Hand-over note after the customer visit

The customer makes monitoring equipment for power stations and sells it from a catalogue to station operators. They want a rail-mounted inspection robot that does the daily round of the secondary cabinets, so that nobody has to walk it. They expect to sell 120 sets a year. One set is the robot and a starter length of rail with one corner; operators add further straights.

**The room**
- Indoors and dry. The rail hangs from M8 anchors in the ceiling, its top 3.0 m above the floor.
- One level right-angled corner, centre-line radius 350 mm at most.
- People walk underneath: when raised, nothing may hang lower than 900 mm below the rail's top.
- Cabinet doors swing close by: when raised, nothing may stand out more than 160 mm from the rail's mid-plane.

**The work**
- Read gauges and lamps, find hot joints, and notice partial discharge, SF6, ozone and smoke.
- Bring the cameras to any height from 0.8 to 2.1 m below the rail's top, and through that range in 10 s.
- Look all round, and 75° up and down.
- Carry 1 kg of camera instruments.
- Travel at 0.8 m/s or more on the straights.
- Patrol day and night, without pauses for charging. The supply is 24 V DC, 120 W on average.

**Safety and handling**
- The lowered head must not drop when power fails.
- Running into the end of the rail at full speed must do no damage.
- Someone will walk into the lowered head. Take 100 N sideways; the robot must stay on the rail.
- A complete set weighs 40 kg at most.

**Design reasoning**

**What the room asks for**

The cameras must move at least 1.3 m vertically, yet fold up under the rail. That makes the lift the hard part. The load cases are a robot of about 22 kg (an estimate), a run into the end at 1 m/s, and 100 N sideways on the lowered head. The last is the worst: the head is then 2.2 m below the trolley's pivots, so the push is 222 N m of roll.

**Power from the rail, not from a battery**

At 120 W a day takes 2.9 kWh. At 0.2 kWh/kg that is 14 kg of battery, and it would still have to stop and charge. I put two copper strips in a PVC housing on the rail's back, with two sprung brushes a pole. A capacitor holds the controls up for about 20 ms.

**Rail and corner**

The rail is one 6063 extrusion, 44 x 80 mm: a hollow head, a 6 mm web and a 10 mm flange for the load rollers. Its metal section is about 1,070 mm², so the set's 2.4 m weigh 7 kg. Steel would weigh 20 kg and take the set past 40. A T-slot on top takes splices and hangers; two grooves underneath take joint bars.

The corner has a radius of 300 mm. Two bogies, 160 mm apart, each swivel by asin(80/300) = 15.5°. A rigid trolley would have to let its rollers leave the rail's sides.

The starter length has four hangers. Two stand 254 mm from the free ends. With those alone a robot in the bend would be 577 mm outside the line between them, and the rail would sag and lean. So two more stand on the bend's straight legs, where their slot nuts slide in from the joints. The robot is then at most 47 mm outside the line of their outer rods. That tips the rail with 216 N x 0.047 m = 10 N m, and the weight of the two straights holds 2 x 23 N x 0.44 m = 20 N m against it.

A robot at an end stop is 71 mm beyond the last rods. It lifts the next hanger by 1.5 x 216 N x 71/668 = 34 N at most, which M8 rods with nuts on both sides of the channel easily bear as a push. With the side run's hanger only 164 mm from its joint this would be 513 N. Longer runs need more hangers.

**Driving without slip**

A friction wheel needs no teeth, but it slips and loses its place. I use a module 1.5 rack strip on the inside of the corner and a 30-tooth steel pinion. The pinion stands on one bogie, midway between its side rollers. In the bend it backs out by 20²/(2 x 300) = 0.7 mm, of 3 mm of mesh.

The gearmotor gives 2.1 N m at 430 rpm. On a pitch radius of 22.5 mm that is 93 N at 1.0 m/s. Accelerating 22 kg at 1 m/s² takes 22 N; the rest is for the tyres' drag. Tags in the rail correct the position count.

**A column that only guides**

Ropes alone would let the head swing and turn, so a telescopic column guides it. With three moving tubes each would need 413 mm of travel, and the cameras would stow at 862 mm, which is too low. Four would just fit. I take six, with up to 269 mm each: the cameras stow at 718 mm and reach 2,318 mm. The price is more rings and more play.

The tubes run from 70 to 34 mm across, with 1.5 mm walls. Laminate rings guide them with 110 mm of overlap, and two keys on each moving tube hold the heading. The ropes carry the weight.

**Winch**

Two 2 mm ropes hang 25 mm apart inside the smallest tube, whose bore is 31 mm. That leaves 2 mm beside each rope. On a fixed drum they would wander by 7.1 turns x 2.5 mm = 18 mm. So the drum slides on a ball spline, moved by a screw of the same pitch in a fixed bronze nut, and the ropes always fall in one place.

The motor gives 8.2 N m at 100 rpm; a 2:1 belt makes that 16.4 N m at 50 rpm. At a rope radius of 36 mm this is 455 N at 0.19 m/s, less losses. About 8 kg is lifted, or 80 N.

The load puts 2.8 N m on the drum. A second brake of 9 N m sits on the drum's own shaft, so it can hold the load even if the belt breaks. A slack-rope switch stops the winch if the box lands on something.

**Bogies and pivots**

Each bogie has two load rollers and eight side rollers at two heights, which run without play. Hooks on the cheeks reach 8 mm over the flange if a roller fails. Each pivot is a 20 mm C45 pin in two 6004 bearings, 28 mm apart. At 111 N m the pin sees 111,000/785 = 141 MPa and a bearing 4.0 kN, close to its static limit of 5 kN.

**Head**

Pan and tilt each have a NEMA 17 stepper, a steel worm and a 38-tooth bronze wheel, good for 1.5 N m. One kilogram 55 mm off the tilt axis needs 0.54 N m. The worm's lead angle is 4.8°, so it locks while friction stays above 0.085; that saves two brakes if it holds with the power off, greased and shaken: to be tested, or brakes added. A slip ring takes power and data across the pan axis. The zoom camera and the thermal camera have a pod each.

**Sensors, stop circuit and cables**

Discharge and gas sensors ride in the box above the head; the smoke detector is on the trolley. All are bought, as are motors, drives, cameras, bearings and rollers. The stop button cuts the drives' supply and their torque-off inputs, and the brakes close. It hangs 2.6 m above the floor, so there are latching stop buttons on the wall too, one within reach wherever the lowered head can meet people. They open a contactor behind the 24 V supply: the rail goes dead, and the brakes close. One comes with the supply; operators add more along their straights. A spring reel keeps one 5 mm cable with nine cores taut inside the column, between the ropes.

**Processes at 120 a year**

- Rail, tubes and pod bodies: extruded, since the section does most of the work.
- Frame plates: laser-cut 6061, with seats and threads finished in jigs or on the mill.
- Cheeks, bogie bases and gear frame: milled from blocks, to keep roller and gear positions in one piece.
- Body shells: vacuum-formed ABS. Front and rear come from one tool, with an insert for the dish round the front camera, so their outlines match.
- Small curved covers: printed in resin, without tools.

**Building, hanging and servicing**

The winch goes between its plates first, then the nested column from below, the trolley, the electronics, the box and the head. On site the rear cheeks are left off. A lifting table brings the robot to the rail from the front, and the rear cheeks then close round it. A draw screw presses their tyres to the rail and later takes up wear. The lift motor comes out at the back.

**The brief, line by line**

- Volume, 120 a year: the processes suit it.
- Further straights: the free ends take the same splices; the conductor rail is then laid anew.
- Hanging from M8 anchors: eight M8 rods fit them. Their strength isn't shown: if one hanger takes the 100 N push alone, a rod gets 100 x 2.35/0.164 = 1.4 kN, as pull or thrust. Anchors and rods must be checked for that.
- Corner within 350 mm: met, 300 mm. The run through it is to be tested, at 0.3 m/s.
- Lowest point raised, 900 mm: met, 784 mm with the pods at their worst tilt.
- Stand-out raised, 160 mm: met on the straights, where the pods sweep √(129² + 66²) = 145 mm, plus a few millimetres of play. In the corner the lift axis lies 300 - √(300² - 80²) = 11 mm inside the curve. That makes 156 mm, and play may use up the rest: to be tested there, and the pan held straight if it does.
- Camera height 0.8 to 2.1 m: met, 0.718 to 2.318 m.
- That range in 10 s: met, 1.3/0.19 = 7 s.
- View: met all round and downward, where the tilt reaches 90°. Missed upward: the tilt turns as far, but the sensor box hangs 98 mm above its axis and reaches 122 mm forward over the zoom camera, which sees past it only up to atan(98/122) = 39°. The worst is a pan toward the box's rounded lower corner, 132 mm out, 122 mm forward and 102 mm above the axis. The camera sits 94 mm off the pan axis, so √(132² + 122² - 94²) = 153 mm of box lie ahead of it, and it sees up to atan(102/153) = 34°. Raising the head makes up for part of this. A neck for 75° would need 153 x tan 75° = 571 mm and break the 900 mm limit. Question to the buyer: is 34° enough, or must the box shrink until the pods see past it?
- Instruments of 1 kg: met, 0.54 N m on the tilt drive's 1.5, and about 90 N on the winch's 455.
- Travel at 0.8 m/s: geared for 1.0 m/s on the straights with the head raised. Whether the tyres and brushes drag less than the motor's 93 N is to be measured. With the head lowered the robot keeps to 0.2 m/s.
- Gauges, heat, discharge, gases and smoke: each has its sensor; ranges to be tested.
- No charging pauses: met, by the conductor strips. The 120 W on average isn't shown: the estimate uses all of it. The loads over a round must be added up and measured.
- Power failure: met, 9 N m of brake against 2.8.
- End impact: not shown. 11 J against 12 J in the two bumpers rests on an estimated mass, to be weighed. Their 0.9 kN also bends the eight rods: 900/8 x 125/26.6 = 530 MPa if shared evenly, where class 8.8 yields at 640. The corner spoils the sharing, so each straight needs a brace to the ceiling, and then the test.
- Push of 100 N: to be tested. The side rollers are only 33 mm apart in height, so a bogie's rollers and pads share about 3.4 kN. I expect tyres to suffer first, so their rating must be checked; the hooks are there to keep the robot on the rail. They must hold 111 N m on each bogie with the tyres gone. Two hooks then bear on the flange's edge, and the pads opposite on its underside, 40 mm away: 2.8 kN. The hooks are 21 mm thick and see less than 15 MPa. Of the cheeks' screws the drive cheek's two M6 are the worst off: they sit 12 mm from its outer edge, and the load 46 mm, so each pulls 2.8 x 46/12/2 = 5.4 kN, where class 8.8 bears 11.6. The rail is weaker: over the joint bars' grooves its flange is only 3.5 mm thick. With the load 17 mm out and spread over about 100 mm of rail, it sees 2,800 x 17 x 6/(100 x 3.5²) = 233 MPa, where 6063-T6 yields at about 170. So it would bend. With 5 mm there it would see 114 MPa: the flange must become 1.5 mm thicker, and the load rollers and hooks must sit that much higher. This too has to be tested. On a pod the push also puts 100 x 0.129 = 13 N m on the pan drive, and up to 5.5 on the tilt. Both are good for 1.5, so each needs a slipping clutch.
- Set mass: 35 kg by estimate, 36 with the thicker flange. That leaves 4 kg for the braces and clutches.
- Dry room: suits it. The shell is open at the rail and the column, so it has no IP number.

Another weak spot: at full stroke the column's play lets the head move about 30 mm each way, by estimate, so pictures need a pause to settle.

To the buyer: the thicker flange, the braces, the clutches and the test of the hooks hold up the release. The view upward waits for your answer. The model that follows has no change yet for any of these.

design.py (build123d, millimetres) builds the pieces and their assembly, and ends with product, the parts list, where each made piece names the folder of its shop programs. Its other words: bodies: what moves as one, the first standing still; joins: how the copies of a body hold; joints: a tree, each at 0 in the pose drawn; stops: copies that meet at the end of a range; couples: gears, screws, belts and cables; followers: pushed along until they touch; springs: their two ends; cables: drawn only; order: each copy with the way it comes from, and how far; show: about six seconds of the product at work; stands: false if it is held, hung or bolted down; mounted: what a wall, door or bench holds; yearly: how many are made in a year; spec: the ratings, loads, sizes and flows of such a product; drives: what moves each axis; tools: tool points with their payload. Part 1 of 5:

FILE: design.py
"""Rail-mounted inspection robot: trolley and control body, rope lift with telescopic column, sensor box, pan-tilt head."""

import functools
import math

from build123d import *


# Heights count from the top of the rail, on the lift axis; the box and the head have origins of their own.
RAIL_TOP = 757
UP, DOWN, RIGHT, LEFT, BACK, FRONT = (0, 0, 1), (0, 0, -1), (1, 0, 0), (-1, 0, 0), (0, 1, 0), (0, -1, 0)
BOTH = (-1, 1)
PITCH = {2: 0.4, 3: 0.5, 4: 0.7, 5: 0.8, 6: 1, 8: 1.25, 10: 1.5}
CLEAR = {2: 2.4, 3: 3.4, 4: 4.5, 5: 5.5, 6: 6.6, 8: 9}
LEAD_IN = 0.5

# Rail, rack and conductors
RAIL_W, RAIL_H, RAIL_L = 44, 80, 800  # on site the straights run on along the cabinets; here each ends after one length
RAIL_HEAD, RAIL_WEB, RAIL_FLANGE, RAIL_WALL = 45, 6, 10, 3
RAIL_JOINT, BEND_R, BEND_LEG = 135, 300, 170
BEND_X = RAIL_JOINT + BEND_LEG
SLOT_W, SLOT_ROOM, SLOT_LIP, SLOT_DEPTH = 6.4, 14, 3, 9  # T-slot for M6 nuts
RACK_Z, RACK_H, RACK_SEAT, RACK_PITCH_Y = -25, 25, 19.5, 24.5
MODULE, PINION_TEETH, RACK_TEETH = 1.5, 30, 205
RACK_CORD_Y = 21  # the strip keeps its length at its steel cords, which span a whole number of teeth in the bend
RACK_BEND_TEETH = round((BEND_R - RACK_CORD_Y) / MODULE / 2)
RACK_STEP = math.pi * MODULE
RACK_SCREW_Z, RACK_SCREW_X, LEG_SCREW_X, BEND_SCREW_ANGLES = -17, (220, 520), 42, (4.5, 31.5, 58.5, 85.5)
RACK_ROOT = RACK_PITCH_Y - 1.25 * MODULE
GROOVE_Y, GROOVE_W = 9, 8
GROOVE_ROOM, GROOVE_LIP, GROOVE_DEPTH = 11, 2, 6.5  # the grooves are T-slots inside
GROOVE_POCKET_X, GROOVE_POCKET_D = 138, 12
JOINT_BAR, JOINT_SCREW_X, JOINT_SCREW_L = (150, 10, 4), (-45, -15, 15, 45), 5
CONDUCTOR_Z, CONDUCTOR_H, CONDUCTOR_T, CONDUCTOR_BACK = -20.5, 29, 7, 2
POLE_STEP, POLE_MOUTH, STRIP_H, STRIP_T, FEED_TAIL, FEED_ROOM, FEED_BLOCK = 16, 8, 9.5, 1.5, 10, 3, (16, 12.5, 33)
POLE_Z = [CONDUCTOR_Z - s * POLE_STEP / 2 for s in BOTH]
STRIP_FACE = RAIL_W / 2 + CONDUCTOR_BACK + STRIP_T
DOWEL_D, DOWEL_L, RAIL_DOWELS = 4, 16, [(s * 18, RAIL_FLANGE / 2 - RAIL_H) for s in BOTH]
DOWEL_SLIP_D = 4.1  # the rail's dowels are pressed into the bend, and slip into the straights
SPLICE = (140, 40, 14)
SPLICE_HOLES = [(x, 0) for x in (-52.5, -17.5, 17.5, 52.5)]
CLAMP_GRIP = 8
HANGER_X, HANGER_Y, CORNER_HANGER = -411, -1016, 122  # two stand 254 from the free ends, and two on the bend's legs, 122 from the joints
HANGER_PLATE, HANGER_GAP = (100, 120, 8), 12
HANGER_TOP = 2 * HANGER_PLATE[2] + HANGER_GAP
CHANNEL_X, CHANNEL_W, CHANNEL_H, CHANNEL_L, CHANNEL_T = 24, 44, 15, 190, 3
HANGER_POSTS = [(x, s * 46) for x in (-30, CHANNEL_X) for s in BOTH]
HANGER_CLAMPS = [(s * 15, 0) for s in BOTH]
ROD_Y, ROD_L, ROD_TAIL, WASHER_T = 82, 300, 34, 1.6  # the rods are of class 8.8
TAG, TAG_X = (25, 7.5, 6), RAIL_L / 2  # a position tag is bonded into the front groove of each straight
STOP_T, STOP_R, STOP_FOOT, STOP_DROP, STOP_HOLES, STOP_BAR = 8, 15, 64, 195, (26, 51), (100, 28)  # end stops
BUFFER_L, BUMPER_Y, BUMPER_Z, BUMPER_D, BUMPER_L, BUMPER_POST = 64, 37, -58, 30, 50, 60

# Bogies and travel drive
BOGIE_X = 80
BASE_L, BASE_W, BASE_T, BASE_TOP, BASE_NOSE = 76, 104, 10, -84, 68
BASE_UNDER = BASE_TOP - BASE_T
ROLLER_D, ROLLER_COLLAR, LOAD_ROLLER, SIDE_ROLLER = 22, 3, (10, 8, 12), (6, 6, 10)  # width of the tyre, thread and length of the stud
TYRE_SQUEEZE = 0.2  # as set on the rail; in the bend each tyre gives 0.08 more, and the pinion backs 0.7 out of its 3 of mesh
SIDE_ROLLER_X, SIDE_ROLLER_Y = 20, (RAIL_W + ROLLER_D) / 2 - TYRE_SQUEEZE
LOAD_ROLLER_Z = RAIL_FLANGE - RAIL_H + ROLLER_D / 2
CHEEK_X, CHEEK_Y, CHEEK_BACK, CHEEK_STEM, DRIVE_CHEEK_BACK, HOOK_X, HOOK_Y = 32, 24, 50, 8, BASE_NOSE, 12.5, 14
CHEEK_TOP, CHEEK_UNDER, CHEEK_BAR = -47.5, -68.5, RAIL_W / 2 + ROLLER_D + 2
CHEEK_SCREWS, DRIVE_CHEEK_SCREWS, CHEEK_SPIGOT = [(0, 31), (0, 44)], [(s * 26, -56) for s in BOTH], 20
REAR_CHEEK_X, REAR_CHEEK_SCREWS, SETTING_HOLE = 47, [(s * 40, 36) for s in BOTH], 8
LUG_X, LUG_GAP, LUG_T, LUG_H, DRAW_SCREW_Z = 12, 1.5, 7, 12, BASE_TOP - BASE_T / 2
LUG_BACK = BASE_W / 2 + LUG_GAP + LUG_T
PADS, PAD_D, PAD_H, PAD_STUD = [(a * 26, b * 17.5) for a in BOTH for b in BOTH], 10, 3.7, 7
PINION_Y = -RACK_PITCH_Y - MODULE * PINION_TEETH / 2
PINION_W, PINION_UNDER, PINION_END, PINION_SCREW_Z = 13, -37, -90, -74
PINION_ROOM_D, PINION_ROOM_UNDER = 20, PINION_SCREW_Z - 4  # the pinion's set screw turns in this part of the cheek's bore
GEARBOX_D, GEARBOX_PILOT, GEARBOX_SHAFT, GEARBOX_SQUARE, SERVO_W, SERVO_L = 42, 25, 8, 24, 40, 118
GEARBOX_HOLES = [(a * GEARBOX_SQUARE / 2, b * GEARBOX_SQUARE / 2) for a in BOTH for b in BOTH]
TRAVEL_GEARBOX_L, LIFT_GEARBOX_L, GEARBOX_SHAFT_L, MOTOR_SCREW_SUNK = 56, 68, 26, 4.5
PIVOT_D, PIVOT_HEAD, PIVOT_SUNK, PIVOT_SHIM, PIVOT_SPACER, PIVOT_RING_D, PIVOT_WASHER = 20, (30, 5), 2, 2, 16, 26, (25, 10.5, 4)
PIVOT_HOUSING_D, PIVOT_SHOULDER_D, PIVOT_FLANGE, PIVOT_SCREWS = 48, 36, (68, 44, 6), [(a * 28, b * 16) for a in BOTH for b in BOTH]
BRUSH_X, BRUSH_D, BRUSH_L, BRUSH_STEM, BRUSH_RISE, BRUSH_PLAY = 9, 6, 20, 23, 3, 0.2
HOLDER_W, HOLDER_FRONT, HOLDER_BACK, HOLDER_FLOOR, HOLDER_SCREW_Y = 30, 33, 60, 3, (47, 56)
HOLDER_TOP = CONDUCTOR_Z + CONDUCTOR_H / 2
HOLDER_SLOT_W, HOLDER_SEAT = 8, HOLDER_TOP - 5  # the screws' heads lie in a slot, so the holder passes 4 under the tips of the hangers' screws
BRUSH_SPRING_L = HOLDER_BACK - HOLDER_FLOOR - STRIP_FACE - BRUSH_L

# Frame
PLATE, DECK, COLUMN_TOP = 8, -112, -208
DECK_UNDER = DECK - PLATE
DECK_X, DECK_FRONT, DECK_BACK, DECK_SWING_Y = 128, -66, 78, -22
FRAME_X, FRAME_Y, PIVOT_NOTCH = 78, 44, [(30, DECK_UNDER), (30, -138), (15, -138), (15, -157)]
SIDE_X = FRAME_X + PLATE / 2
NUT_PLATE_X = 45
DECK_SCREWS = [(x, y) for x in (-SIDE_X, NUT_PLATE_X + PLATE / 2, SIDE_X) for y in (58, 71)] + [(-SIDE_X, -58)]
FLOOR_Z, FLOOR_T, FLOOR_Y, FLOOR_SCREW_Y = -439, 10, 55, 30
SADDLE_T, SADDLE_Y, SADDLE_SCREW_Y, CLAMP_SCREW_X, CLAMP_GAP, CLAMP_DEPTH = 12, 44, (12, 34), 41, 0.5, 28
SIDE_SCREWS = [(y, COLUMN_TOP - SADDLE_T / 2) for y in SADDLE_SCREW_Y] + [(s * FLOOR_SCREW_Y, FLOOR_Z) for s in BOTH]
SIDE_DOWELS = [(sum(SADDLE_SCREW_Y) / 2, COLUMN_TOP - SADDLE_T / 2), (0, FLOOR_Z)]
NUT_PLATE_SCREW_Y = (12, 25)
GUIDE_T, GUIDE_W, GUIDE_FRONT, GUIDE_SCREWS, KEEPER_ANGLE = 3, 76, -38, [(s * 33, 23) for s in BOTH], 195
SLACK_Y, SLACK_EAR_X, SLACK_EAR_T = -24, 19, 3.5
CORD_D, CORD_Y, GLAND_M, BUSH_D, REEL_D, REEL_L, REEL_Y, REEL_Z, REEL_SCREW_X = 5, -7, 10, 10, 60, 78, -33, -152, 28
CORD_L = 2600  # 424 hang out when stowed and 210 lie in the box; at the end of the stroke 366 stay on the reel
END_T, END_W, END_TOP, END_UNDER, END_SCREW_Y = 4, 56, -98, -192, 12
PANEL_T, PANEL_TOP, PANEL_UNDER, PANEL_SCREW_Z = 3, -300, -432, (-310, -420)
PANEL_Y = FRAME_Y + PANEL_T
PANEL_Z = (PANEL_TOP + PANEL_UNDER) / 2
DRIVE, DRIVE_X, COMPUTER, COMPUTER_X, EAR = (44, 88, 24), 50, (64, 88, 26), 42, 2
POWER_BOARD, POWER_BOARD_X, BOARD_T, BOARD_INSET, BOARD_POST = (84, 112), -35, 1.6, 4, 6
READER, READER_SLOT_Y = (36, 40, 22), -48

# Winch
ROPE_D, ROPE_PITCH, ROPE_X, DRUM_D, DRUM_L, DRUM_END, GROOVE_H, DRUM_WRAPS = 2, 2.5, 12.5, 70, 64, 18, 0.8, 9.5
DRUM_Y, KEEPER_R = (DRUM_D + ROPE_D) / 2, DRUM_D / 2 + ROPE_D + 0.5
DRUM_Z = COLUMN_TOP + GUIDE_T + KEEPER_R
DRUM_SCREW_R, DRUM_CAP_D, DRUM_CAP_T, ANCHOR_D, ANCHOR_TAIL, FERRULE, TERMINAL_L = 23.5, 73, 4, 4.2, 8, (4, 14), 36
ANCHOR_FACE_X, ANCHOR_FACE_W, ANCHOR_FACE_L = 20, 6, 10  # the spot face that a rope's hole starts on, open to the outside
SPLINE_D, SPLINE_NUT_D, SPLINE_NUT_L, SPLINE_JOURNAL, KEY = 16, 31, 50, 12, 4
KEY_L, MOTOR_KEY = 14, 3  # parallel keys DIN 6885
BRAKE_D, BRAKE_L, BRAKE_HUB, BRAKE_SCREW_R, BRAKE_SCREW_SUNK = 66, 27, (24, 20), 29, 4.5
BRAKE_SLEEVE, HUB_WASHER, HUB_SCREW_DEPTH, WINCH_FLOAT = (16, 12.2, 4.5), (15, 5.3, 1.2), 14, 0.5
TRAVERSE_D, TRAVERSE_L, TRAVERSE_CHAMFER = 36, 37, 1.8  # trapezoidal thread with the ropes' pitch, chamfered to below its root at both ends
NUT_D, NUT_L, NUT_FLANGE, NUT_SCREW_R = 44, 13, 4, 27
LIFT_MOTOR_Y, LIFT_MOTOR_Z = 57.5, -258.5
MOTOR_NOTCH_Y, MOTOR_NOTCH_Z = LIFT_MOTOR_Y - SERVO_W / 2 - 3, (LIFT_MOTOR_Z + 25, LIFT_MOTOR_Z - 26)
MOTOR_PLATE_T, MOTOR_PLATE_SCREWS, BELT_TAKE_UP = 4, [(24, -274), (24, -244), (LIFT_MOTOR_Y, -225)], 3
BELT_PITCH, BELT_W, PULLEY_TEETH, PULLEY_X, PULLEY_W = 5, 15, (20, 40), -93, 18  # HTD 5M
STROKE = 1600
DRUM_RATE = math.pi * (DRUM_D + ROPE_D) / 360

# Column
TUBES, TUBE_WALL = (70, 64, 58, 52, 46, 40, 34), 1.5
STAGE_L, FIXED_L, SOCKET = 379, 378, 10
STAGE_FOOT = COLUMN_TOP - 1 - STAGE_L
EXTRUDED_PLAY, HONED_PLAY, HONING_STOCK = 0.4, 0.1, 0.2  # on the diameter: a tube's outside is held to 0.3, its bore is honed
RING_L, RIB_W, RIB_H, RIB_PLAY = 55, 4, 1, 0.1
RING_PIN_D, RING_PIN_HEAD, RING_PIN_H = 4, 6, 1
STAGE_TRAVEL = STAGE_L - 2 * RING_L

# Shells. Outline: half width and height at the seam. Crown: depth, and how far the sides, the top and the bottom have drawn in there.
SHELL_TOP, SHELL_UNDER, SHELL_X, SHELL_WALL, SHELL_SEAM = -10, -457, 148, 2.7, 0.2
SHELL_OUTLINE = [(55, -10.3), (100, -11.5), (121, -14), (131, -21), (136, -33), (140, -54), (144.5, -86), (147.5, -122), (148, -162), (146, -202), (142, -242), (137, -281), (131, -321), (125, -360), (119, -399), (115.5, -425), (110, -442), (98, -453), (80, -456.5), (42, -457)]
SHELL_CROWN = [(0, 0, 0, 0), (22, 1.2, 1.1, 1.2), (43, 2.6, 2.3, 2.5), (62, 5, 4, 4.5), (77, 10.5, 8, 9), (87, 21, 18, 19), (93, 36, 36, 39), (97.5, 54, 61, 70), (101, 73, 90, 109), (103.3, 93, 120, 151), (104.6, 113, 150, 194), (105, 133, 180, 237)]
PORT_Z, PORT_D, PORT_DISH, PORT_SUNK = -205, 50, 64, 3
BUTTON_Z, BUTTON_D, BUTTON_POST, BUTTON_POST_Z, BUTTON_PLATE_T = -360, 27, 40, 20, 3
RAIL_GAP_Y, RAIL_GAP_Z = 56, -92  # clears the rack in the bend
BRUSH_GAP_X, BRUSH_GAP_Y, BRUSH_GAP_Z = (BOGIE_X - 36, BOGIE_X + 36), 84, -40  # in the rear shell, for the brushes and their leads
STUD_Z, STUD_TIP, STUD_TRAVEL, STUD_BODY, SONAR_Z = -106, 163, 5, 34, -175
HOME_X, HOME_TRAVEL, HOME_SLEEVE, HOME_NOTCH = -55, 2, 14.5, 17
SHELL_SCREW_X, SHELL_SCREW_SEAT, END_BLOCK_Y, END_BLOCK_Z, END_BLOCK_GRIP, BOND = 57, 72, 17, -142, 6, 0.2
CAMERA_PLATE_T, CAMERA_SCREW_X, CAMERA_HOLES, BEZEL_L, BEZEL_SCREW_X = 3, 36, 26, 33, 20.5
SIDE_TOP, SIDE_UNDER, SIDE_FACE_X, SIDE_LEAN, SIDE_WIDTHS, SIDE_POST, SIDE_POST_Z = -194, -378, 160, 5.8, (84, 50), 35, (-244, -350)
DOME_Z, DOME_D, DOME_H, DOME_SCREW, SIDE_CABLE_Z = -244, 80, 19, 28, -290

# Sensor box: origin in its underside
BOX_Z, BOX_H, BOX_LEFT, BOX_RIGHT, BOX_Y, BOX_T, BOX_R, BOX_CHIN, BOX_SEAM = -620, 123, -146, 141, 80, 2, 9, 28, 60
LID_T, LID_SPIGOT, LID_FLOOR, LID_ROUND, LID_SEAT = 8, 3, 3, 4, 4.5
TIE_RODS = [(BOX_LEFT + BOX_R, BOX_H - BOX_R), (BOX_LEFT + BOX_R, 31), (BOX_RIGHT - BOX_R, BOX_H - BOX_R), (BOX_RIGHT - BOX_R, BOX_R)]
TIE_ROD_L = 2 * (BOX_Y - LID_SPIGOT)
NOSE_RIGHT, NOSE_L, TAIL_L, NOSE_BOSS, NOSE_GRIP, NOSE_WALL = -71, 34, 24, 9, 8, 2.5
NOSE_BLEND, TAIL_VENT_X, TAIL_VENT_Y, TAIL_VENT_D = 20, 11, 15, 5
NOSE_SCREWS = [(NOSE_RIGHT - BOX_R, BOX_H - BOX_R), (NOSE_RIGHT - BOX_R, 12)]
PROBE_X, PROBE_Z, PROBE_D, PROBE_L, PROBE_SCREW_Z = -109, 97, 44, 36, (63, 39)
SONAR_DIP, SONAR_D, SONAR_L, SONAR_BOSS, SONAR_FACES = 33, 16, 4, 24, {-1: (-151, 0, 19), 1: (152, 0, 21)}
CHASSIS_TOP = BOX_T + PLATE
FOOT, FOOT_SCREWS, FOOT_SUNK, FOOT_WAY = (96, 80), [(a * 40, b * 20) for a in BOTH for b in BOTH], 4, (40, 8)
FOOT_H, FOOT_KEYWAY = STAGE_FOOT - BOX_Z - CHASSIS_TOP, RIB_W + 0.1
WELL_D, WELL_WALL, WELL_L, DOG_D, DOG_L = 77, 1.5, BOX_H - BOX_T - CHASSIS_TOP - FOOT_H - 0.5, 3.5, 2.5
SENSOR_BOARD, SENSOR_BOARD_X, SWITCH, SWITCH_AT, GAS, GAS_AT = (60, 104), 94, (40, 44, 22), (-88, -26), (30, 26, 28), (-88, 40)
RANGER, RANGER_Z = (36, 24, 8), 84

# Head: origin where the pan and tilt axes cross
HEAD_Z, PAN, TILT = -718, 180, 90
NECK_TOP = BOX_Z - HEAD_Z
FLANGE, FLANGE_BOLTS = (120, 110, 10), [(a * 54, b * 45) for a in BOTH for b in BOTH]
NECK_D, NECK_CONE, NECK_UNDER = (91, 75, 72), 58, 52.5
HEAD_W, HEAD_R, HEAD_WALL, CAP_TOP, CAP_R, BAND_TOP, BAND_DIP, BAND_UNDER, TRAY_UNDER, TRAY_W = 112, 26, 2.5, 51, 18, 32, 9, -28, -39, 92
SHAFT_D, SHAFT_FLAT, SPINDLE_BORE, SPINDLE_END, SPINDLE_FLANGE, SPINDLE_SCREW_R, TILT_BORE = 15, 7, 10, 16, (83, 88), 11.8, 9
GEAR_X, GEAR_WALL, GEAR_FRONT, GEAR_BACK, GEAR_TOP, GEAR_UNDER, GEAR_T = 52, 8, -18, 23, 46, -16, 6
WORM_MODULE, WHEEL_TEETH, WORM_D, WORM_OFFSET, WHEEL_W, WHEEL_HUB, WORM_L, WORM_BACKLASH = 0.8, 38, 9.5, 20, 6, 8, 14, 0.05
WORM_ANGLE = math.asin(WORM_MODULE / WORM_D)
WORM_LEAD = math.pi * WORM_MODULE / math.cos(WORM_ANGLE)
WORM_X, WORM_SCREW_Y = (WORM_OFFSET, -23.5), 14.5
STEPPER_W, STEPPER_L, STEPPER_PILOT, STEPPER_SQUARE = 42.3, 23, 22, 31  # NEMA 17
STEPPER_HOLES = [(a * STEPPER_SQUARE / 2, b * STEPPER_SQUARE / 2) for a in BOTH for b in BOTH]
ENCODER, SLIP_RING, SLIP_RING_Z, ROTOR_STUB = (22, 5.5), (12.4, 28), 68, 4
GUARD_X, GUARD_T, GUARD_TOP, GUARD_UNDER, GUARD_SCREWS = (9, 33), 2, 13.5, -11, [(x, -6) for x in (14, 28)]
COLLAR_X, COLLAR_D, COLLAR_W = 39, 24, 8
HUB_D, HUB_TOP, HUB_FLANGE, HUB_SPIGOT, HUB_SCREWS = 32, 81, 4, 28, [(a * 17, b * 9) for a in BOTH for b in BOTH]
PAN_BEARING_Z = (GEAR_TOP - 4, HUB_TOP - 7)
CAP_SCREW_X, TRAY_SCREWS = 29, [(a * 36, y) for a in BOTH for y in (GEAR_FRONT - GEAR_T / 2, GEAR_BACK - GEAR_T / 2)]
WORM_PLATE_SCREWS, WORM_PLATE_PINS, PIN_SLOT = [(a * 48, z) for a in BOTH for z in (32, -11)], [(a * 48, 22) for a in BOTH], 1
HEAD_BOARD, HEAD_BOARD_Z, HEAD_BOARD_POST = (76, 46), 13, 10
HOME_SENSORS = [(0, WORM_OFFSET + (WHEEL_W + WHEEL_HUB) / 2), (WORM_X[1] + (WHEEL_W + WHEEL_HUB) / 2, 0)]
POD_X, POD_W, POD_UNDER, POD_EAVE, POD_RIDGE, POD_R, POD_WALL = 94, 70, -36, 33, 43, 9, 2.5
POD_FRONT, POD_FACE, POD_L, POD_BACK = -55, 10, 88, 8
POD_SCREWS = [(a * 28, z) for a in BOTH for z in (-29, 27.5)]
LENS_Z, THERMAL_D, ZOOM_D, LAMP_X, LAMP_Z, LAMP_D, LAMP_PLUG, CAMERA_EAR_X = -4, 33, 42, 14, 26, 11, 20, 26
POD_HUB_D, POD_HUB_FLANGE, POD_HUB_T, POD_HUB_SCREW_R = 24, 40, 7, 16
BAND_SLOT, POD_INSIDE = POD_HUB_D + 1, POD_X - POD_W / 2 + POD_WALL
TILT_SHAFT_X = POD_INSIDE + POD_HUB_T - 0.5

# Plugs of the bought units, and sockets on the boards
PLUG, SMALL_PLUG, POWER_PLUG = (9, 7, 6), (6, 4, 3), (18, 12, 12)
SOCKET_H, WIDE_SOCKET_H, STOP_SOCKET_H, POWER_SOCKET_H = 6, 7, 10, 13  # JST PH, JST XH, Micro-Fit and Mini-Fit: on one board, only sockets with the same pin-out take the same plug
DRIVE_PLUGS, DRIVE_SIDE_PLUG, COMPUTER_PLUGS = [(s * 12.5, DRIVE[1] / 2, 13) for s in BOTH], (DRIVE[0] / 2, 28, 13), [(x, COMPUTER[1] / 2, 13) for x in (24, -13, -25, 11)]
READER_PLUGS, SWITCH_PLUGS, GAS_PLUGS = [(-READER[0] / 2, 0, 8)], [*[(8, y, SWITCH[2]) for y in (-13, 0, 13)], (-8, -13, SWITCH[2])], [(0, 0, GAS[2])]
REEL_PLUGS, RANGER_PLUGS = [(-REEL_L / 2, y, -8) for y in (-12, 2)], [(x, 0, RANGER[2]) for x in (-12, 0, 12)]
POWER_SOCKETS = {"travel drive": (29, 40), "brushes": (-9, 40), "lift drive": (-28, 40), "computer": (-37, -20), "left end": (35, -37), "left sonar": (25, -48), "home": (20, -37), "slack": (10, -37),
                 "column": (7, -48), "stop": (0, -37), "tags": (-8, -48), "right end": (-14, -37), "right sonar": (-21, -48), "smoke": (-28, -37)}
SENSOR_SOCKETS = {"column": (-13, -45), "probe": (13, -45), "switch": (-23, -25), "ranger": (23, 12), "gas": (13, 45), "head": (-13, 45)}
HEAD_SOCKETS = {"box": (-3, -18), "pan motor": (20, -18), "tilt motor": (-19.5, -18), "pan home": (0, 18), "tilt home": (-32, 0)}

# Bore, outside and width of the ball bearings, the outside of the inner ring, and the flange
BEARINGS = {"6004": (20, 42, 12, 27, None), "6802": (15, 24, 5, 17.9, None), "F6802": (15, 24, 5, 17.9, (26, 1)), "F6901": (12, 24, 6, 16.2, (26.5, 1.5)), "F695": (5, 13, 4, 7.6, (15, 1))}
BEARING_SEAT, WORM_SEAT = BEARINGS["6802"][1] - 0.01, BEARINGS["F695"][1] - 0.01  # the middle of an M7 bore, for the outer rings of 24 and of 13
FLOATING_SEAT = BEARINGS["F6901"][1] + 0.02  # G7


# ---------------------------------------------------------------- features

def facing(point, way=UP, x_dir=None):
    """A place whose z axis points that way."""
    return Plane(point, x_dir=x_dir or (BACK if abs(way[0]) > 0.9 else RIGHT), z_dir=way).location


def at(x=0, y=0, z=0, way=UP, x_dir=None):
    return facing((x, y, z + RAIL_TOP), way, x_dir)


def circle(r, count, first=0):
    return [(r * math.cos(math.radians(first + 360 * k / count)), r * math.sin(math.radians(first + 360 * k / count))) for k in range(count)]


def corners(size, inset=BOARD_INSET):
    return [(a * (size[0] / 2 - inset), b * (size[1] / 2 - inset)) for a in BOTH for b in BOTH]


def block(x, y, z, mode=Mode.ADD):
    """A box between limits."""
    with Locations((sum(x) / 2, sum(y) / 2, sum(z) / 2)):
        Box(abs(x[1] - x[0]), abs(y[1] - y[0]), abs(z[1] - z[0]), mode=mode)


def boss(spots, d, height, way=UP):
    with Locations(*[facing(p, way) for p in spots]):
        Cylinder(d / 2, height, align=(Align.CENTER, Align.CENTER, Align.MIN))


def drilled(spots, d, depth, way=UP):
    """Holes into a face that looks that way."""
    with Locations(*[facing(p, way) for p in spots]):
        Cylinder(d / 2, depth, align=(Align.CENTER, Align.CENTER, Align.MAX), mode=Mode.SUBTRACT)


def tapped(spots, m, depth, way=UP, pitch=None):
    """Blind threads, drilled three pitches deeper."""
    pitch = pitch or PITCH[m]
    drilled(spots, m, depth, way)
    drilled(spots, m - pitch, depth + 3 * pitch, way)


def counterbored(spots, m, sunk, depth, way=UP):
    drilled(spots, CLEAR[m], depth, way)
    drilled(spots, {3: 6.5, 4: 8, 5: 10, 6: 11}[m], sunk, way)


def countersunk(spots, d, top, depth, way=UP):
    drilled(spots, d, depth, way)
    with Locations(*[facing(p, way) for p in spots]):
        Cone(d / 2, top / 2, (top - d) / 2, align=(Align.CENTER, Align.CENTER, Align.MAX), mode=Mode.SUBTRACT)


def chamfered(points):
    """The corners of a closed outline; a third number chamfers that corner."""
    out = []
    for before, here, after in zip(points[-1:] + points[:-1], points, points[1:] + points[:1]):
        if len(here) == 2:
            out.append(here)
            continue
        for other in (before, after):
            step = here[2] / math.dist(here[:2], other[:2])
            out.append((here[0] + (other[0] - here[0]) * step, here[1] + (other[1] - here[1]) * step))
    return out


def radii(profile):
    return chamfered([(d / 2, *rest) for d, *rest in profile])


def half_section(profile):
    """The sketch of a turned piece from its diameters and heights."""
    with BuildSketch(Plane.XZ) as sketch:
        Polygon(*anticlockwise(radii(profile)), align=None)
    return sketch.sketch


def anticlockwise(points):
    area = sum(a[0] * b[1] - a[1] * b[0] for a, b in zip(points, points[1:] + points[:1]))
    return points if area > 0 else points[::-1]


def outline(plane, points, radius=0):
    """A polygon whose corners are rounded, each by its own third number if it has one."""
    with BuildSketch(plane) as sketch:
        Polygon(*anticlockwise([p[:2] for p in points]), align=None)
        for x, y, *own in points:
            if r := (own[0] if own else radius):
                fillet(sketch.vertices().sort_by_distance((x, y, 0))[0], r)
    return sketch.sketch


def rounded(plane, width, height, radius, centre=(0, 0)):
    with BuildSketch(plane) as sketch:
        with Locations(centre):
            RectangleRounded(width, height, radius)
    return sketch.sketch


def slots(plane, spots, length, width, rotation=0):
    with BuildSketch(plane) as sketch:
        with Locations(*spots):
            SlotOverall(length, width, rotation=rotation)
    return sketch.sketch


def gear_outline(plane, module, teeth, backlash, helix=0):
    """Involute teeth of 20 degrees, the first on the x axis."""
    pitch = module * teeth / 2 / math.cos(helix)
    angle = math.atan(math.tan(math.radians(20)) / math.cos(helix))
    base, root, tip = pitch * math.cos(angle), pitch - 1.25 * module, pitch + module
    involute = lambda r: math.tan(a := math.acos(min(base / r, 1))) - a
    half = lambda r: math.pi / 2 / teeth - backlash / 2 / pitch + involute(pitch) - involute(r)
    polar = lambda r, a: (r * math.cos(a), r * math.sin(a))
    with BuildSketch(plane) as sketch:
        with BuildLine():
            for k in range(teeth):
                mid, step = 2 * math.pi * k / teeth, 2 * math.pi / teeth
                for s in BOTH:
                    ThreePointArc(*[polar(r, mid + s * half(r)) for r in (root, pitch, tip)])
                ThreePointArc(*[polar(tip, mid + s * half(tip)) for s in (-1, 0, 1)])
                ThreePointArc(polar(root, mid + half(root)), polar(root, mid + step / 2), polar(root, mid + step - half(root)))
        make_face()
    return sketch.sketch


def helical_groove(root_d, mouth_d, root_w, angle, lead, start, turns):
    """Takes a right-handed groove of that flank angle off the piece, turn by turn; it starts on the x axis."""
    mouth_w = root_w + abs(mouth_d - root_d) * math.tan(math.radians(angle / 2))
    with BuildPart(mode=Mode.PRIVATE) as turn:
        with BuildLine() as path:
            Helix(lead, lead, root_d / 2)
        sweep(half_section([(root_d, -root_w / 2), (mouth_d, -mouth_w / 2), (mouth_d, mouth_w / 2), (root_d, root_w / 2)]), path.line, is_frenet=True)
    for half in (0, 1):
        with Locations(*[(0, 0, start + k * lead) for k in range(half, turns, 2)]):
            add(turn.part, clean=False, mode=Mode.SUBTRACT)


def tube_profile(outside, bore, length, edge=None):
    ends = (edge,) if edge else ()
    return [(bore, 0), (outside, 0, *ends), (outside, length, *ends), (bore, length)]


def make_ring(outside, bore, length):
    with BuildPart() as ring:
        revolve(half_section(tube_profile(outside, bore, length)), Axis.Z)
    return ring.part


# ---------------------------------------------------------------- standard parts

def make_screw(m, length, head="cap"):
    """ISO 4762 cap, ISO 7380 button, ISO 10642 countersunk, ISO 4026 set screw, or threaded rod."""
    cap, button = {2: 3.8, 3: 5.5, 4: 7, 5: 8.5, 6: 10}.get(m), {3: 5.7, 4: 7.6, 5: 9.5}.get(m)
    top, crown = {"cap": lambda: (m, [(m, 0), (cap, 0), (cap, m, m / 12)]),
                  "button": lambda: (0.55 * m, [(m, 0), (button, 0), (button, 0.08 * m), (0.9 * button, 0.22 * m), (0.68 * button, 0.42 * m), (0.8 * m, 0.55 * m)]),
                  "sunk": lambda: (0, [(m, -0.62 * m), (2.24 * m, 0)]),
                  "set": lambda: (0, [(m, 0)]), "rod": lambda: (0, [(m, 0)])}[head]()
    with BuildPart() as screw:
        revolve(half_section([(0, -length), (m, -length, 0.12 * m), *crown, (0, top)]), Axis.Z)
        if head != "rod":
            with BuildSketch(Plane.XY.offset(top)):
                RegularPolygon({"cap": 0.4, "set": 0.25}.get(head, 0.3) * m, 6, major_radius=False)
            extrude(amount=-0.4 * m, mode=Mode.SUBTRACT)
    return screw.part


def make_nut(m, flats, height, collar=0):
    with BuildPart() as nut:
        with BuildSketch():
            RegularPolygon(flats / 2, 6, major_radius=False)
        extrude(amount=height)
        revolve(half_section([(m, 0), (flats, 0), (1.2 * flats, 0.06 * flats), (1.2 * flats, height - 0.06 * flats), (flats, height), (m, height)]), Axis.Z, mode=Mode.INTERSECT)
        if collar:
            revolve(half_section([(m, height), (flats - 1, height), (flats - 1, height + collar, 1.1), (m, height + collar)]), Axis.Z)
    return nut.part


def make_insert():
    with BuildPart() as insert:
        revolve(half_section(tube_profile(4, 3, -5.7)), Axis.Z)
    return insert.part


def make_circlip():
    with BuildPart() as clip:
        revolve(half_section(tube_profile(17.8, 14.3, 1)), Axis.Z)
        block((-1.2, 1.2), (0, 10), (0, 1), Mode.SUBTRACT)
    return clip.part


def make_post(m, length, stud):
    """Hexagonal spacer, male below and female above."""
    with BuildPart() as post:
        with BuildSketch():
            RegularPolygon({3: 5.5, 4: 7, 6: 10}[m] / 2, 6, major_radius=False)
        extrude(amount=length)
        boss([(0, 0, 0)], m, stud, DOWN)
        drilled([(0, 0, length)], m, min(length - 0.8, 3 * m))
    return post.part


def make_bearing(name, ring=None):
    """Standing on z = 0, a flange at the top: "inner" or "outer" ring, or both as one."""
    bore, outside, width, middle, flange = BEARINGS[name]
    rim = [(outside, width - flange[1]), (flange[0], width - flange[1]), (flange[0], width)] if flange else [(outside, width)]
    inside = middle + 0.1 if ring == "outer" else bore
    with BuildPart() as bearing:
        revolve(half_section(tube_profile(middle, bore, width) if ring == "inner" else [(inside, 0), (outside, 0), *rim, (inside, width)]), Axis.Z)
    return bearing.part


def plugged(spots, way, size=PLUG):
    """Keyed plugs in their sockets, on a face that looks that way."""
    with Locations(*[facing(p, way) for p in spots]):
        block((-size[0] / 2, size[0] / 2), (-size[1] / 2, size[1] / 2), (0, size[2]))
        block((-1, 1), (0, size[1] / 2 + 1), (0, size[2] - 1))


def make_unit(size, spots, way, plug=PLUG, side_plugs=()):
    """A cased electronic unit on its back, with a fixing ear at each end."""
    with BuildPart() as unit:
        extrude(rounded(Plane.XY, size[0], size[1], 2), size[2])
        extrude(rounded(Plane.XY, 14, size[1] + 18, 3), EAR)
        drilled([(x, y, EAR) for x, y in ears(size)], CLEAR[3], EAR)
        plugged(spots, way, plug)
        for spot in side_plugs:
            plugged([spot], RIGHT)
    return unit.part


def ears(size):
    return [(0, s * (size[1] / 2 + 5)) for s in BOTH]


def make_board(size):
    with BuildPart() as board:
        extrude(rounded(Plane.XY, *size, 2), BOARD_T)
        drilled([(x, y, BOARD_T) for x, y in corners(size)], 3.2, BOARD_T)
    return board.part


def make_power_board():
    return make_board(POWER_BOARD)


def make_sensor_board():
    return make_board(SENSOR_BOARD)


def make_head_board():
    return make_board(HEAD_BOARD)


# ---------------------------------------------------------------- rail

def rail_section():
    """Outline and hollow of the extrusion, as (y, z): rack seat in front, a T-slot above, and two below for the joint bars."""
    half, web, ledge = RAIL_W / 2, RAIL_WEB / 2, RAIL_FLANGE - RAIL_H
    seat_top, seat_under = RACK_Z + RACK_H / 2 + 0.3, RACK_Z - RACK_H / 2 - 0.3
    flank = [(GROOVE_W / 2, 0), (GROOVE_W / 2, GROOVE_LIP), (GROOVE_ROOM / 2, GROOVE_LIP), (GROOVE_ROOM / 2, GROOVE_DEPTH)]
    groove = [(GROOVE_Y - s * y, z - RAIL_H) for s in BOTH for y, z in flank[::-s]]
    top = [(SLOT_ROOM / 2, -SLOT_DEPTH), (SLOT_ROOM / 2, -SLOT_LIP), (SLOT_W / 2, -SLOT_LIP), (SLOT_W / 2, 0), (half, 0, 1)]
    under = [(half, -RAIL_HEAD, 0.6), (web, -RAIL_HEAD - 2, 1.5), (web, ledge, 1.5), (half, ledge, 0.6), (half, -RAIL_H, 0.6), *groove]
    seat = [(half, seat_top), (RACK_SEAT, seat_top), (RACK_SEAT, seat_under), (half, seat_under)]
    outer = top + under + [(-y, *rest) for y, *rest in (top + seat + under)[::-1]]
    back, front, neck, floor = half - RAIL_WALL, RAIL_WALL - RACK_SEAT, SLOT_ROOM / 2 + RAIL_WALL, RAIL_WALL - RAIL_HEAD
    hollow = [(back, -RAIL_WALL, 1), (back, floor, 1), (0, floor - 2), (front, floor, 1), (front, -RAIL_WALL, 1), (-neck, -RAIL_WALL, 1), (-neck, -SLOT_DEPTH - RAIL_WALL, 1), (neck, -SLOT_DEPTH - RAIL_WALL, 1), (neck, -RAIL_WALL, 1)]
    return chamfered(outer), chamfered(hollow)


def rail_sketch():
    outer, hollow = rail_section()
    with BuildSketch(Plane.YZ) as sketch:
        Polygon(*anticlockwise(outer), align=None)
        Polygon(*anticlockwise(hollow), align=None, mode=Mode.SUBTRACT)
    return sketch.sketch


def bend_path(leg, tail=0):
    with BuildLine() as path:
        FilletPolyline((0, 0), (leg + BEND_R, 0), (leg + BEND_R, -leg - BEND_R - tail), radius=BEND_R)
    return path.line


def round_the_bend(angle):
    """From the start of the bend's first leg to that angle on its arc."""
    return Pos(BEND_LEG, -BEND_R) * Rot(0, 0, -angle) * Pos(0, BEND_R)


# The screws of the rack and of the conductor rail, and the joints' dowels, on a straight and on the bend
RACK_SEAT_AT, CONDUCTOR_SEAT_AT = facing((0, -RACK_SEAT, RACK_SCREW_Z), FRONT), facing((0, RAIL_W / 2, CONDUCTOR_Z), BACK)
STRAIGHT_STATIONS = [Pos(x, 0) for x in RACK_SCREW_X]
BEND_STATIONS = [Pos(LEG_SCREW_X, 0), *map(round_the_bend, BEND_SCREW_ANGLES), round_the_bend(90) * Pos(BEND_LEG - LEG_SCREW_X, 0)]
STRAIGHT_SCREWS, BEND_SCREWS = ([p * seat for seat in (RACK_SEAT_AT, CONDUCTOR_SEAT_AT) for p in stations] for stations in (STRAIGHT_STATIONS, BEND_STATIONS))
STRAIGHT_DOWELS = [facing((x, y, z), way) for x, way in ((0, LEFT), (RAIL_L, RIGHT)) for y, z in RAIL_DOWELS]
BEND_DOWELS = [p * facing((0, y, z), way) for p, way in ((Pos(), LEFT), (round_the_bend(90) * Pos(BEND_LEG, 0), RIGHT)) for y, z in RAIL_DOWELS]


def rail_holes(screws, dowels, dowel_hole):
    with Locations(*screws):
        drilled([(0, 0, 0)], 3, RAIL_WALL + 0.5)
    with Locations(*dowels):
        drilled([(0, 0, 0)], dowel_hole, DOWEL_L / 2 + 1)


def make_rail():
    with BuildPart() as rail:
        extrude(rail_sketch(), RAIL_L, dir=RIGHT)
        rail_holes(STRAIGHT_SCREWS, STRAIGHT_DOWELS, DOWEL_SLIP_D)
        drilled([(GROOVE_POCKET_X, s * GROOVE_Y, -RAIL_H) for s in BOTH], GROOVE_POCKET_D, GROOVE_DEPTH, DOWN)
    return rail.part


def make_rail_bend():
    with BuildPart() as bend:
        sweep(rail_sketch(), bend_path(BEND_LEG))
        rail_holes(BEND_SCREWS, BEND_DOWELS, DOWEL_D)
    return bend.part


def make_joint_bar():
    """Ties the rail's underside across a joint: its set screws bear on the groove's roof, and press it onto the lips."""
    length, width, height = JOINT_BAR
    with BuildPart() as bar:
        block((-length / 2, length / 2), (-width / 2, width / 2), (0, height))
        drilled([(x, 0, height) for x in JOINT_SCREW_X], 5, height)
    return bar.part


def make_position_tag():
    """Hangs from the groove's roof, and ends just inside the rail's underside."""
    with BuildPart() as tag:
        extrude(rounded(Plane.XY, *TAG[:2], 1), -TAG[2])
    return tag.part


def make_conductor_housing(screws):
    """Laid from the coil once the rail hangs. Each strip lies behind the lips of its own channel, whose walls insulate the brushes.."""
    with BuildPart() as housing:
        with BuildSketch(Plane.YZ):
            with Locations(((RAIL_W + CONDUCTOR_T) / 2, CONDUCTOR_Z)):
                Rectangle(CONDUCTOR_T, CONDUCTOR_H)
            with Locations(*[(STRIP_FACE, z) for z in POLE_Z]):
                Rectangle(CONDUCTOR_T, POLE_MOUTH, align=(Align.MIN, Align.CENTER), mode=Mode.SUBTRACT)
                Rectangle(STRIP_T, STRIP_H, align=(Align.MAX, Align.CENTER), mode=Mode.SUBTRACT)
        sweep(path=bend_path(BEND_LEG + RAIL_L))
        with Locations(*screws):
            drilled([(0, 0, CONDUCTOR_T + 1)], CLEAR[3], CONDUCTOR_T + 2)
    return housing.part


def make_conductor(z):
    """One end stands out for the feed.."""
    with BuildPart() as conductor:
        with BuildSketch(Plane.YZ):
            with Locations((STRIP_FACE - STRIP_T / 2, z)):
                Rectangle(STRIP_T, STRIP_H)
        sweep(path=bend_path(BEND_LEG + RAIL_L, FEED_TAIL))
    return conductor.part


FEED_FACE = RAIL_W / 2 + 0.5 + FEED_BLOCK[1]
FEED_SCREWS = [(-FEED_TAIL / 2, -FEED_FACE, z) for z in POLE_Z]
FEED_INLET = (-FEED_BLOCK[0] / 2, FEED_BLOCK[1] / 2 - FEED_FACE, CONDUCTOR_Z + FEED_BLOCK[2] / 2 + 8)


def make_feed_terminal():
    """Two screw terminals in an insulating block."""
    length, width, height = FEED_BLOCK
    with BuildPart() as terminal:
        extrude(rounded(Plane.YZ, width, height, 2, (width / 2 - FEED_FACE, CONDUCTOR_Z)), -length)
        boss([FEED_INLET], 11, 9, DOWN)
        for z in POLE_Z:
            block((-FEED_TAIL - FEED_ROOM, 0), (-STRIP_FACE - 0.3, STRIP_T - STRIP_FACE), (z - STRIP_H / 2 - 0.2, z + STRIP_H / 2 + 0.2), Mode.SUBTRACT)
        drilled(FEED_SCREWS, 4, FEED_FACE - STRIP_FACE, FRONT)
    return terminal.part


def rack_teeth(count):
    """Along the pitch line, and off it toward the pinion."""
    lean = math.tan(math.radians(20))
    tip, root = RACK_STEP / 4 - MODULE * lean, RACK_STEP / 4 + 1.25 * MODULE * lean
    tooth = [(-root, -1.25 * MODULE), (-tip, MODULE), (tip, MODULE), (root, -1.25 * MODULE)]
    return [(0, -1.25 * MODULE), *[((k + 0.5) * RACK_STEP + u, v) for k in range(count) for u, v in tooth], (count * RACK_STEP, -1.25 * MODULE)]


def rack_holes(screws):
    """Drilled as the rack is laid, above the track of the pinion."""
    with Locations(*screws):
        counterbored([(0, 0, 8)], 3, 8 - RACK_ROOT + RACK_SEAT, 9)


def make_rack(screws):
    back = RACK_PITCH_Y - RACK_SEAT
    with BuildPart() as rack:
        extrude(outline(Plane.XY, [(0, back), *[(u, -v) for u, v in rack_teeth(RACK_TEETH)], (RACK_TEETH * RACK_STEP, back)]), RACK_H / 2, both=True)
        rack_holes(screws)
    return rack.part


def make_rack_bend(screws):
    """The straight strip as it lies in the bend: its teeth keep their pitch at the cords, and close up by 0.06 on the pitch line."""
    pitch_r, cord_r, seat_r = BEND_R - RACK_PITCH_Y, BEND_R - RACK_CORD_Y, BEND_R - RACK_SEAT
    polar = lambda u, r: (r * math.sin(u / cord_r), r * math.cos(u / cord_r))
    end = RACK_BEND_TEETH * RACK_STEP
    with BuildPart() as rack:
        with BuildSketch():
            with BuildLine():
                Polyline(polar(0, seat_r), *[polar(u, pitch_r - v) for u, v in rack_teeth(RACK_BEND_TEETH)], polar(end, seat_r))
                ThreePointArc(polar(end, seat_r), polar(end / 2, seat_r), polar(0, seat_r))
            make_face()
        extrude(amount=RACK_H / 2, both=True)
        rack_holes(screws)
    return rack.part


def make_slot_nut():
    with BuildPart() as nut:
        extrude(rounded(Plane.XY, 20, SLOT_ROOM - 0.6, 1), -5)
        drilled([(0, 0, 0)], 6, 5)
    return nut.part


def make_splice_bar():
    length, width, height = SPLICE
    with BuildPart() as bar:
        extrude(outline(Plane.XZ, [(-length / 2, 0, 0), (length / 2, 0, 0), (length / 2, height), (-length / 2, height)], 6), width / 2, both=True)
        counterbored([(x, y, height) for x, y in SPLICE_HOLES], 6, height - CLAMP_GRIP, height)
    return bar.part


def hanger_outline():
    x, y = HANGER_PLATE[0] / 2, HANGER_PLATE[1] / 2
    return outline(Plane.XY, chamfered([(x, y, 8), (-x, y, 8), (-x, -y, 8), (x, -y, 8)]), 2)


def make_hanger_foot():
    t = HANGER_PLATE[2]
    with BuildPart() as plate:
        extrude(hanger_outline(), t)
        drilled([(x, y, t) for x, y in HANGER_POSTS], 6, t)
        drilled([(x, y, t) for x, y in HANGER_CLAMPS], CLEAR[6], t)
    return plate.part


def make_hanger_plate():
    t = HANGER_PLATE[2]
    with BuildPart() as plate:
        extrude(hanger_outline(), t)
        drilled([(x, y, t) for x, y in HANGER_POSTS], CLEAR[6], t)
    return plate.part


def make_hanger_channel():
    x, t = CHANNEL_W / 2, CHANNEL_T
    section = [(-x, CHANNEL_H), (-x, 0, 2 * t), (x, 0, 2 * t), (x, CHANNEL_H), (x - t, CHANNEL_H), (x - t, t, t), (t - x, t, t), (t - x, CHANNEL_H)]
    with BuildPart() as channel:
        extrude(outline(Plane.XZ, section), CHANNEL_L / 2, both=True)
        drilled([(0, s * ROD_Y, t) for s in BOTH], CLEAR[8], t)
        drilled([(0, y, t) for _, y in HANGER_POSTS[2:]], CLEAR[6], t)
    return channel.part

def make_end_stop():
    """Its leg reaches down before the rail sonar, which slows the robot from 400 off; its cross bar carries the bumpers."""
    t, r = STOP_T, STOP_R
    section = [(STOP_FOOT, 0), (STOP_FOOT, t), (-r - t, t, r + t), (-r - t, -STOP_DROP), (-r, -STOP_DROP), (-r, 0, r)]
    with BuildPart() as stop:
        extrude(outline(Plane.XZ, section), RAIL_W / 2, both=True)
        extrude(rounded(Plane.YZ.offset(-r), *STOP_BAR, 6, (0, BUMPER_Z)), -t)
        drilled([(x, 0, t) for x in STOP_HOLES], CLEAR[6], t)
        drilled([(-r, 0, STUD_Z), *[(-r, s * BUMPER_Y, BUMPER_Z) for s in BOTH]], 6, t, RIGHT)
    return stop.part


def make_buffer(d, length):
    with BuildPart() as buffer:
        revolve(half_section([(0, -8), (6, -8), (6, 0), (d, 0), (d, length, 2), (0, length)]), Axis.Z)
    return buffer.part


# ---------------------------------------------------------------- bogies

def bogie_base(front):
    """What both bases share: the pivot's seat, the pads' holes, and the threads that set and clamp the rear cheek."""
    half = [(BASE_L / 2, -front), (BASE_L / 2, 6, 16), (REAR_CHEEK_X, CHEEK_Y), (REAR_CHEEK_X, BASE_W / 2)]
    extrude(outline(Plane.XY.offset(BASE_UNDER), [(s * x, y, *r) for s in BOTH for x, y, *r in half[::s]], 6), BASE_T)
    drilled([(0, 0, BASE_TOP)], PIVOT_HEAD[0] + 1, PIVOT_SUNK)
    countersunk([(0, 0, BASE_TOP - PIVOT_SUNK)], PIVOT_D, PIVOT_D + 2 * LEAD_IN, BASE_T)
    drilled([(x, y, BASE_TOP) for x, y in PADS], PAD_STUD, BASE_T)
    drilled([(x, y, BASE_TOP) for x, y in REAR_CHEEK_SCREWS], 6, BASE_T)
    tapped([(0, BASE_W / 2, DRAW_SCREW_Z)], 5, 15, BACK)


def make_idle_base():
    with BuildPart() as base:
        bogie_base(BASE_W / 2)
        drilled([(x, -y, BASE_TOP) for x, y in CHEEK_SCREWS], CLEAR[6], BASE_T)
    return base.part


def make_drive_base():
    with BuildPart() as base:
        bogie_base(BASE_NOSE)
        countersunk([(0, PINION_Y, BASE_TOP)], CHEEK_SPIGOT, CHEEK_SPIGOT + 2 * LEAD_IN, BASE_T)
        countersunk([(0, PINION_Y, BASE_UNDER)], GEARBOX_PILOT, GEARBOX_PILOT + 2 * LEAD_IN, 3, DOWN)
        counterbored([(a, PINION_Y + b, BASE_TOP) for a, b in GEARBOX_HOLES], 4, MOTOR_SCREW_SUNK, BASE_T)
        drilled([(x, y, BASE_TOP) for x, y in DRIVE_CHEEK_SCREWS], CLEAR[6], BASE_T)
    return base.part


def cheek(side, wing, foot, screws=()):
    """A foot, and on it a wing with two side rollers above and two below. Beside the load roller two hooks reach over the flange, 1.5 clear of it."""
    half = [(HOOK_X, CHEEK_Y, 3.5), (HOOK_X, HOOK_Y, 1), (wing[0][0], HOOK_Y), *wing]
    for z, height, points in ((CHEEK_UNDER, CHEEK_TOP - CHEEK_UNDER, half), (BASE_TOP, CHEEK_UNDER - BASE_TOP, foot)):
        extrude(outline(Plane.XY.offset(z), [(s * x, side * y, *r) for s in BOTH for x, y, *r in points[::s]], 3), height)
    drilled([(s * SIDE_ROLLER_X, side * SIDE_ROLLER_Y, CHEEK_TOP) for s in BOTH], SIDE_ROLLER[1], CHEEK_TOP - CHEEK_UNDER)
    tapped([(0, side * CHEEK_Y, LOAD_ROLLER_Z)], LOAD_ROLLER[1], LOAD_ROLLER[2] + 3, (0, -side, 0), 1)
    for x, y in screws:
        tapped([(x, y, BASE_TOP)], 6, 15, DOWN)


def make_cheek():
    with BuildPart() as plain:
        cheek(1, [(CHEEK_X, CHEEK_BACK)], [(CHEEK_STEM, CHEEK_Y), (CHEEK_STEM, CHEEK_BACK)], CHEEK_SCREWS)
    return plain.part


def make_rear_cheek():
    """Set on the rail, with the rear shell off. The screw in its lug draws it in until the tyres touch, and half a turn more; then the two screws in its wide holes are tightened from above."""
    back, post = BASE_W / 2, SIDE_ROLLER_X + ROLLER_D / 2 + 2
    tail = [(REAR_CHEEK_X, back), (LUG_X, back, 6), (LUG_X, LUG_BACK, 2)]
    with BuildPart() as rear:
        cheek(1, tail, [(CHEEK_STEM, CHEEK_Y), (CHEEK_STEM, CHEEK_BAR, 8), (post, CHEEK_BAR, 8), (post, CHEEK_Y + 4), (REAR_CHEEK_X, CHEEK_Y + 4), *tail])
        extrude(rounded(Plane.XY.offset(BASE_TOP), 2 * LUG_X, LUG_T, 2, (0, LUG_BACK - LUG_T / 2)), -LUG_H)
        drilled([(0, LUG_BACK, DRAW_SCREW_Z)], CLEAR[5], LUG_T, BACK)
        drilled([(x, y, CHEEK_TOP) for x, y in REAR_CHEEK_SCREWS], SETTING_HOLE, CHEEK_TOP - BASE_TOP)
        tapped([(0, y, CHEEK_TOP) for y in HOLDER_SCREW_Y], 4, 10)
    return rear.part


PINION_SEAT = BEARINGS["6802"][1] + 0.03


def make_drive_cheek():
    with BuildPart() as driven:
        cheek(-1, [(CHEEK_X, DRIVE_CHEEK_BACK)], [(CHEEK_STEM, CHEEK_Y), (CHEEK_STEM, CHEEK_BAR, 12), (CHEEK_X, CHEEK_BAR), (CHEEK_X, DRIVE_CHEEK_BACK)], DRIVE_CHEEK_SCREWS)
        boss([(0, PINION_Y, BASE_TOP)], CHEEK_SPIGOT - 0.04, 3, DOWN)
        drilled([(0, -CHEEK_Y, LOAD_ROLLER_Z)], LOAD_ROLLER[1], -CHEEK_Y - PINION_Y, BACK)
        drilled([(0, PINION_Y, CHEEK_TOP)], SHAFT_D + 2, CHEEK_TOP - BASE_TOP + 3)
        drilled([(0, PINION_Y, CHEEK_TOP)], PINION_ROOM_D, CHEEK_TOP - PINION_ROOM_UNDER)
        countersunk([(0, PINION_Y, CHEEK_TOP)], PINION_SEAT, PINION_SEAT + 0.6, BEARINGS["6802"][2])
        drilled([(0, -DRIVE_CHEEK_BACK, PINION_SCREW_Z)], 6.5, DRIVE_CHEEK_BACK + PINION_Y, FRONT)
    return driven.part


GLIDE_PAD = [(0, -8), (PAD_STUD + 0.08, -8, LEAD_IN), (PAD_STUD + 0.08, 0), (PAD_D, 0), (PAD_D, PAD_H, LEAD_IN), (0, PAD_H)]


def make_glide_pad():
    """Runs 0.3 under the rail, and meets it when hard braking lifts the bogie."""
    with BuildPart() as pad:
        revolve(half_section(GLIDE_PAD), Axis.Z)
    return pad.part


PIVOT_TOP = BASE_UNDER - PIVOT_SHIM
PIVOT_UNDER = PIVOT_TOP - PIVOT_SPACER - 2 * BEARINGS["6004"][2]
PIVOT_STACK = BASE_TOP - PIVOT_SUNK - PIVOT_UNDER
PIVOT_PIN = [(0, -PIVOT_STACK - 18), (10, -PIVOT_STACK - 18, 1), (10, -PIVOT_STACK - 2), (7.7, -PIVOT_STACK - 2), (7.7, 1 - PIVOT_STACK), (PIVOT_D, 1 - PIVOT_STACK, LEAD_IN),
             (PIVOT_D, PIVOT_SUNK - BASE_T), (PIVOT_D + 0.04, PIVOT_SUNK - BASE_T + 1), (PIVOT_D + 0.04, 0), (PIVOT_HEAD[0], 0), (*PIVOT_HEAD, LEAD_IN), (0, PIVOT_HEAD[1])]


def make_pivot_pin():
    """100 N sideways on the lowered head is 111 N m on each pivot: 141 MPa in the pin, and 4 kN on a bearing that bears 5 at rest."""
    with BuildPart() as pin:
        revolve(half_section(PIVOT_PIN), Axis.Z)
    return pin.part


PIVOT_SPACER_RING = tube_profile(PIVOT_RING_D, PIVOT_D + 0.2, PIVOT_SPACER, 0.3)


def make_pivot_spacer():
    with BuildPart() as spacer:
        revolve(half_section(PIVOT_SPACER_RING), Axis.Z)
    return spacer.part


def make_pivot_housing():
    """Its shoulder lies between the two bearings, 0.1 shorter than their spacer, and holds the frame both ways."""
    _, seat, width, *_ = BEARINGS["6004"]
    top, under = PIVOT_TOP - DECK_UNDER, PIVOT_UNDER - DECK_UNDER
    with BuildPart() as housing:
        with BuildSketch():
            RectangleRounded(*PIVOT_FLANGE[:2], 6)
            Circle(PIVOT_HOUSING_D / 2)
            fillet(vertices().filter_by(lambda v: 1 < abs(v.X) < PIVOT_HOUSING_D / 4), 8)
        extrude(amount=-PIVOT_FLANGE[2])
        boss([(0, 0, under)], PIVOT_HOUSING_D, top - under)
        drilled([(0, 0, top)], PIVOT_SHOULDER_D, top - under)
        countersunk([(0, 0, top)], seat, seat + 2 * LEAD_IN, width + 0.1)
        countersunk([(0, 0, under)], seat, seat + 2 * LEAD_IN, width, DOWN)
        drilled([(x, y, 0) for x, y in PIVOT_SCREWS], CLEAR[5], PIVOT_FLANGE[2])
    return housing.part


PINION = [(0, GEARBOX_SHAFT_L + BASE_UNDER + 2), (GEARBOX_SHAFT, GEARBOX_SHAFT_L + BASE_UNDER + 2), (GEARBOX_SHAFT, PINION_END, LEAD_IN), (SHAFT_D - 0.3, PINION_END, LEAD_IN), (SHAFT_D - 0.3, CHEEK_TOP - 7), (SHAFT_D, CHEEK_TOP - 6), (SHAFT_D, CHEEK_TOP), (17.5, CHEEK_TOP), (17.5, PINION_UNDER), (MODULE * (PINION_TEETH + 2), PINION_UNDER), (MODULE * (PINION_TEETH + 2), PINION_UNDER + PINION_W), (0, PINION_UNDER + PINION_W)]
PINION_BACKLASH = 0.3


def make_pinion():
    with BuildPart() as pinion:
        revolve(half_section(PINION[:9] + [(0, PINION_UNDER)]), Axis.Z)
        extrude(gear_outline(Plane.XY.offset(PINION_UNDER), MODULE, PINION_TEETH, PINION_BACKLASH), PINION_W)
        drilled([(0, -SHAFT_D / 2, PINION_SCREW_Z)], 5, SHAFT_D / 2, FRONT)
    return pinion.part
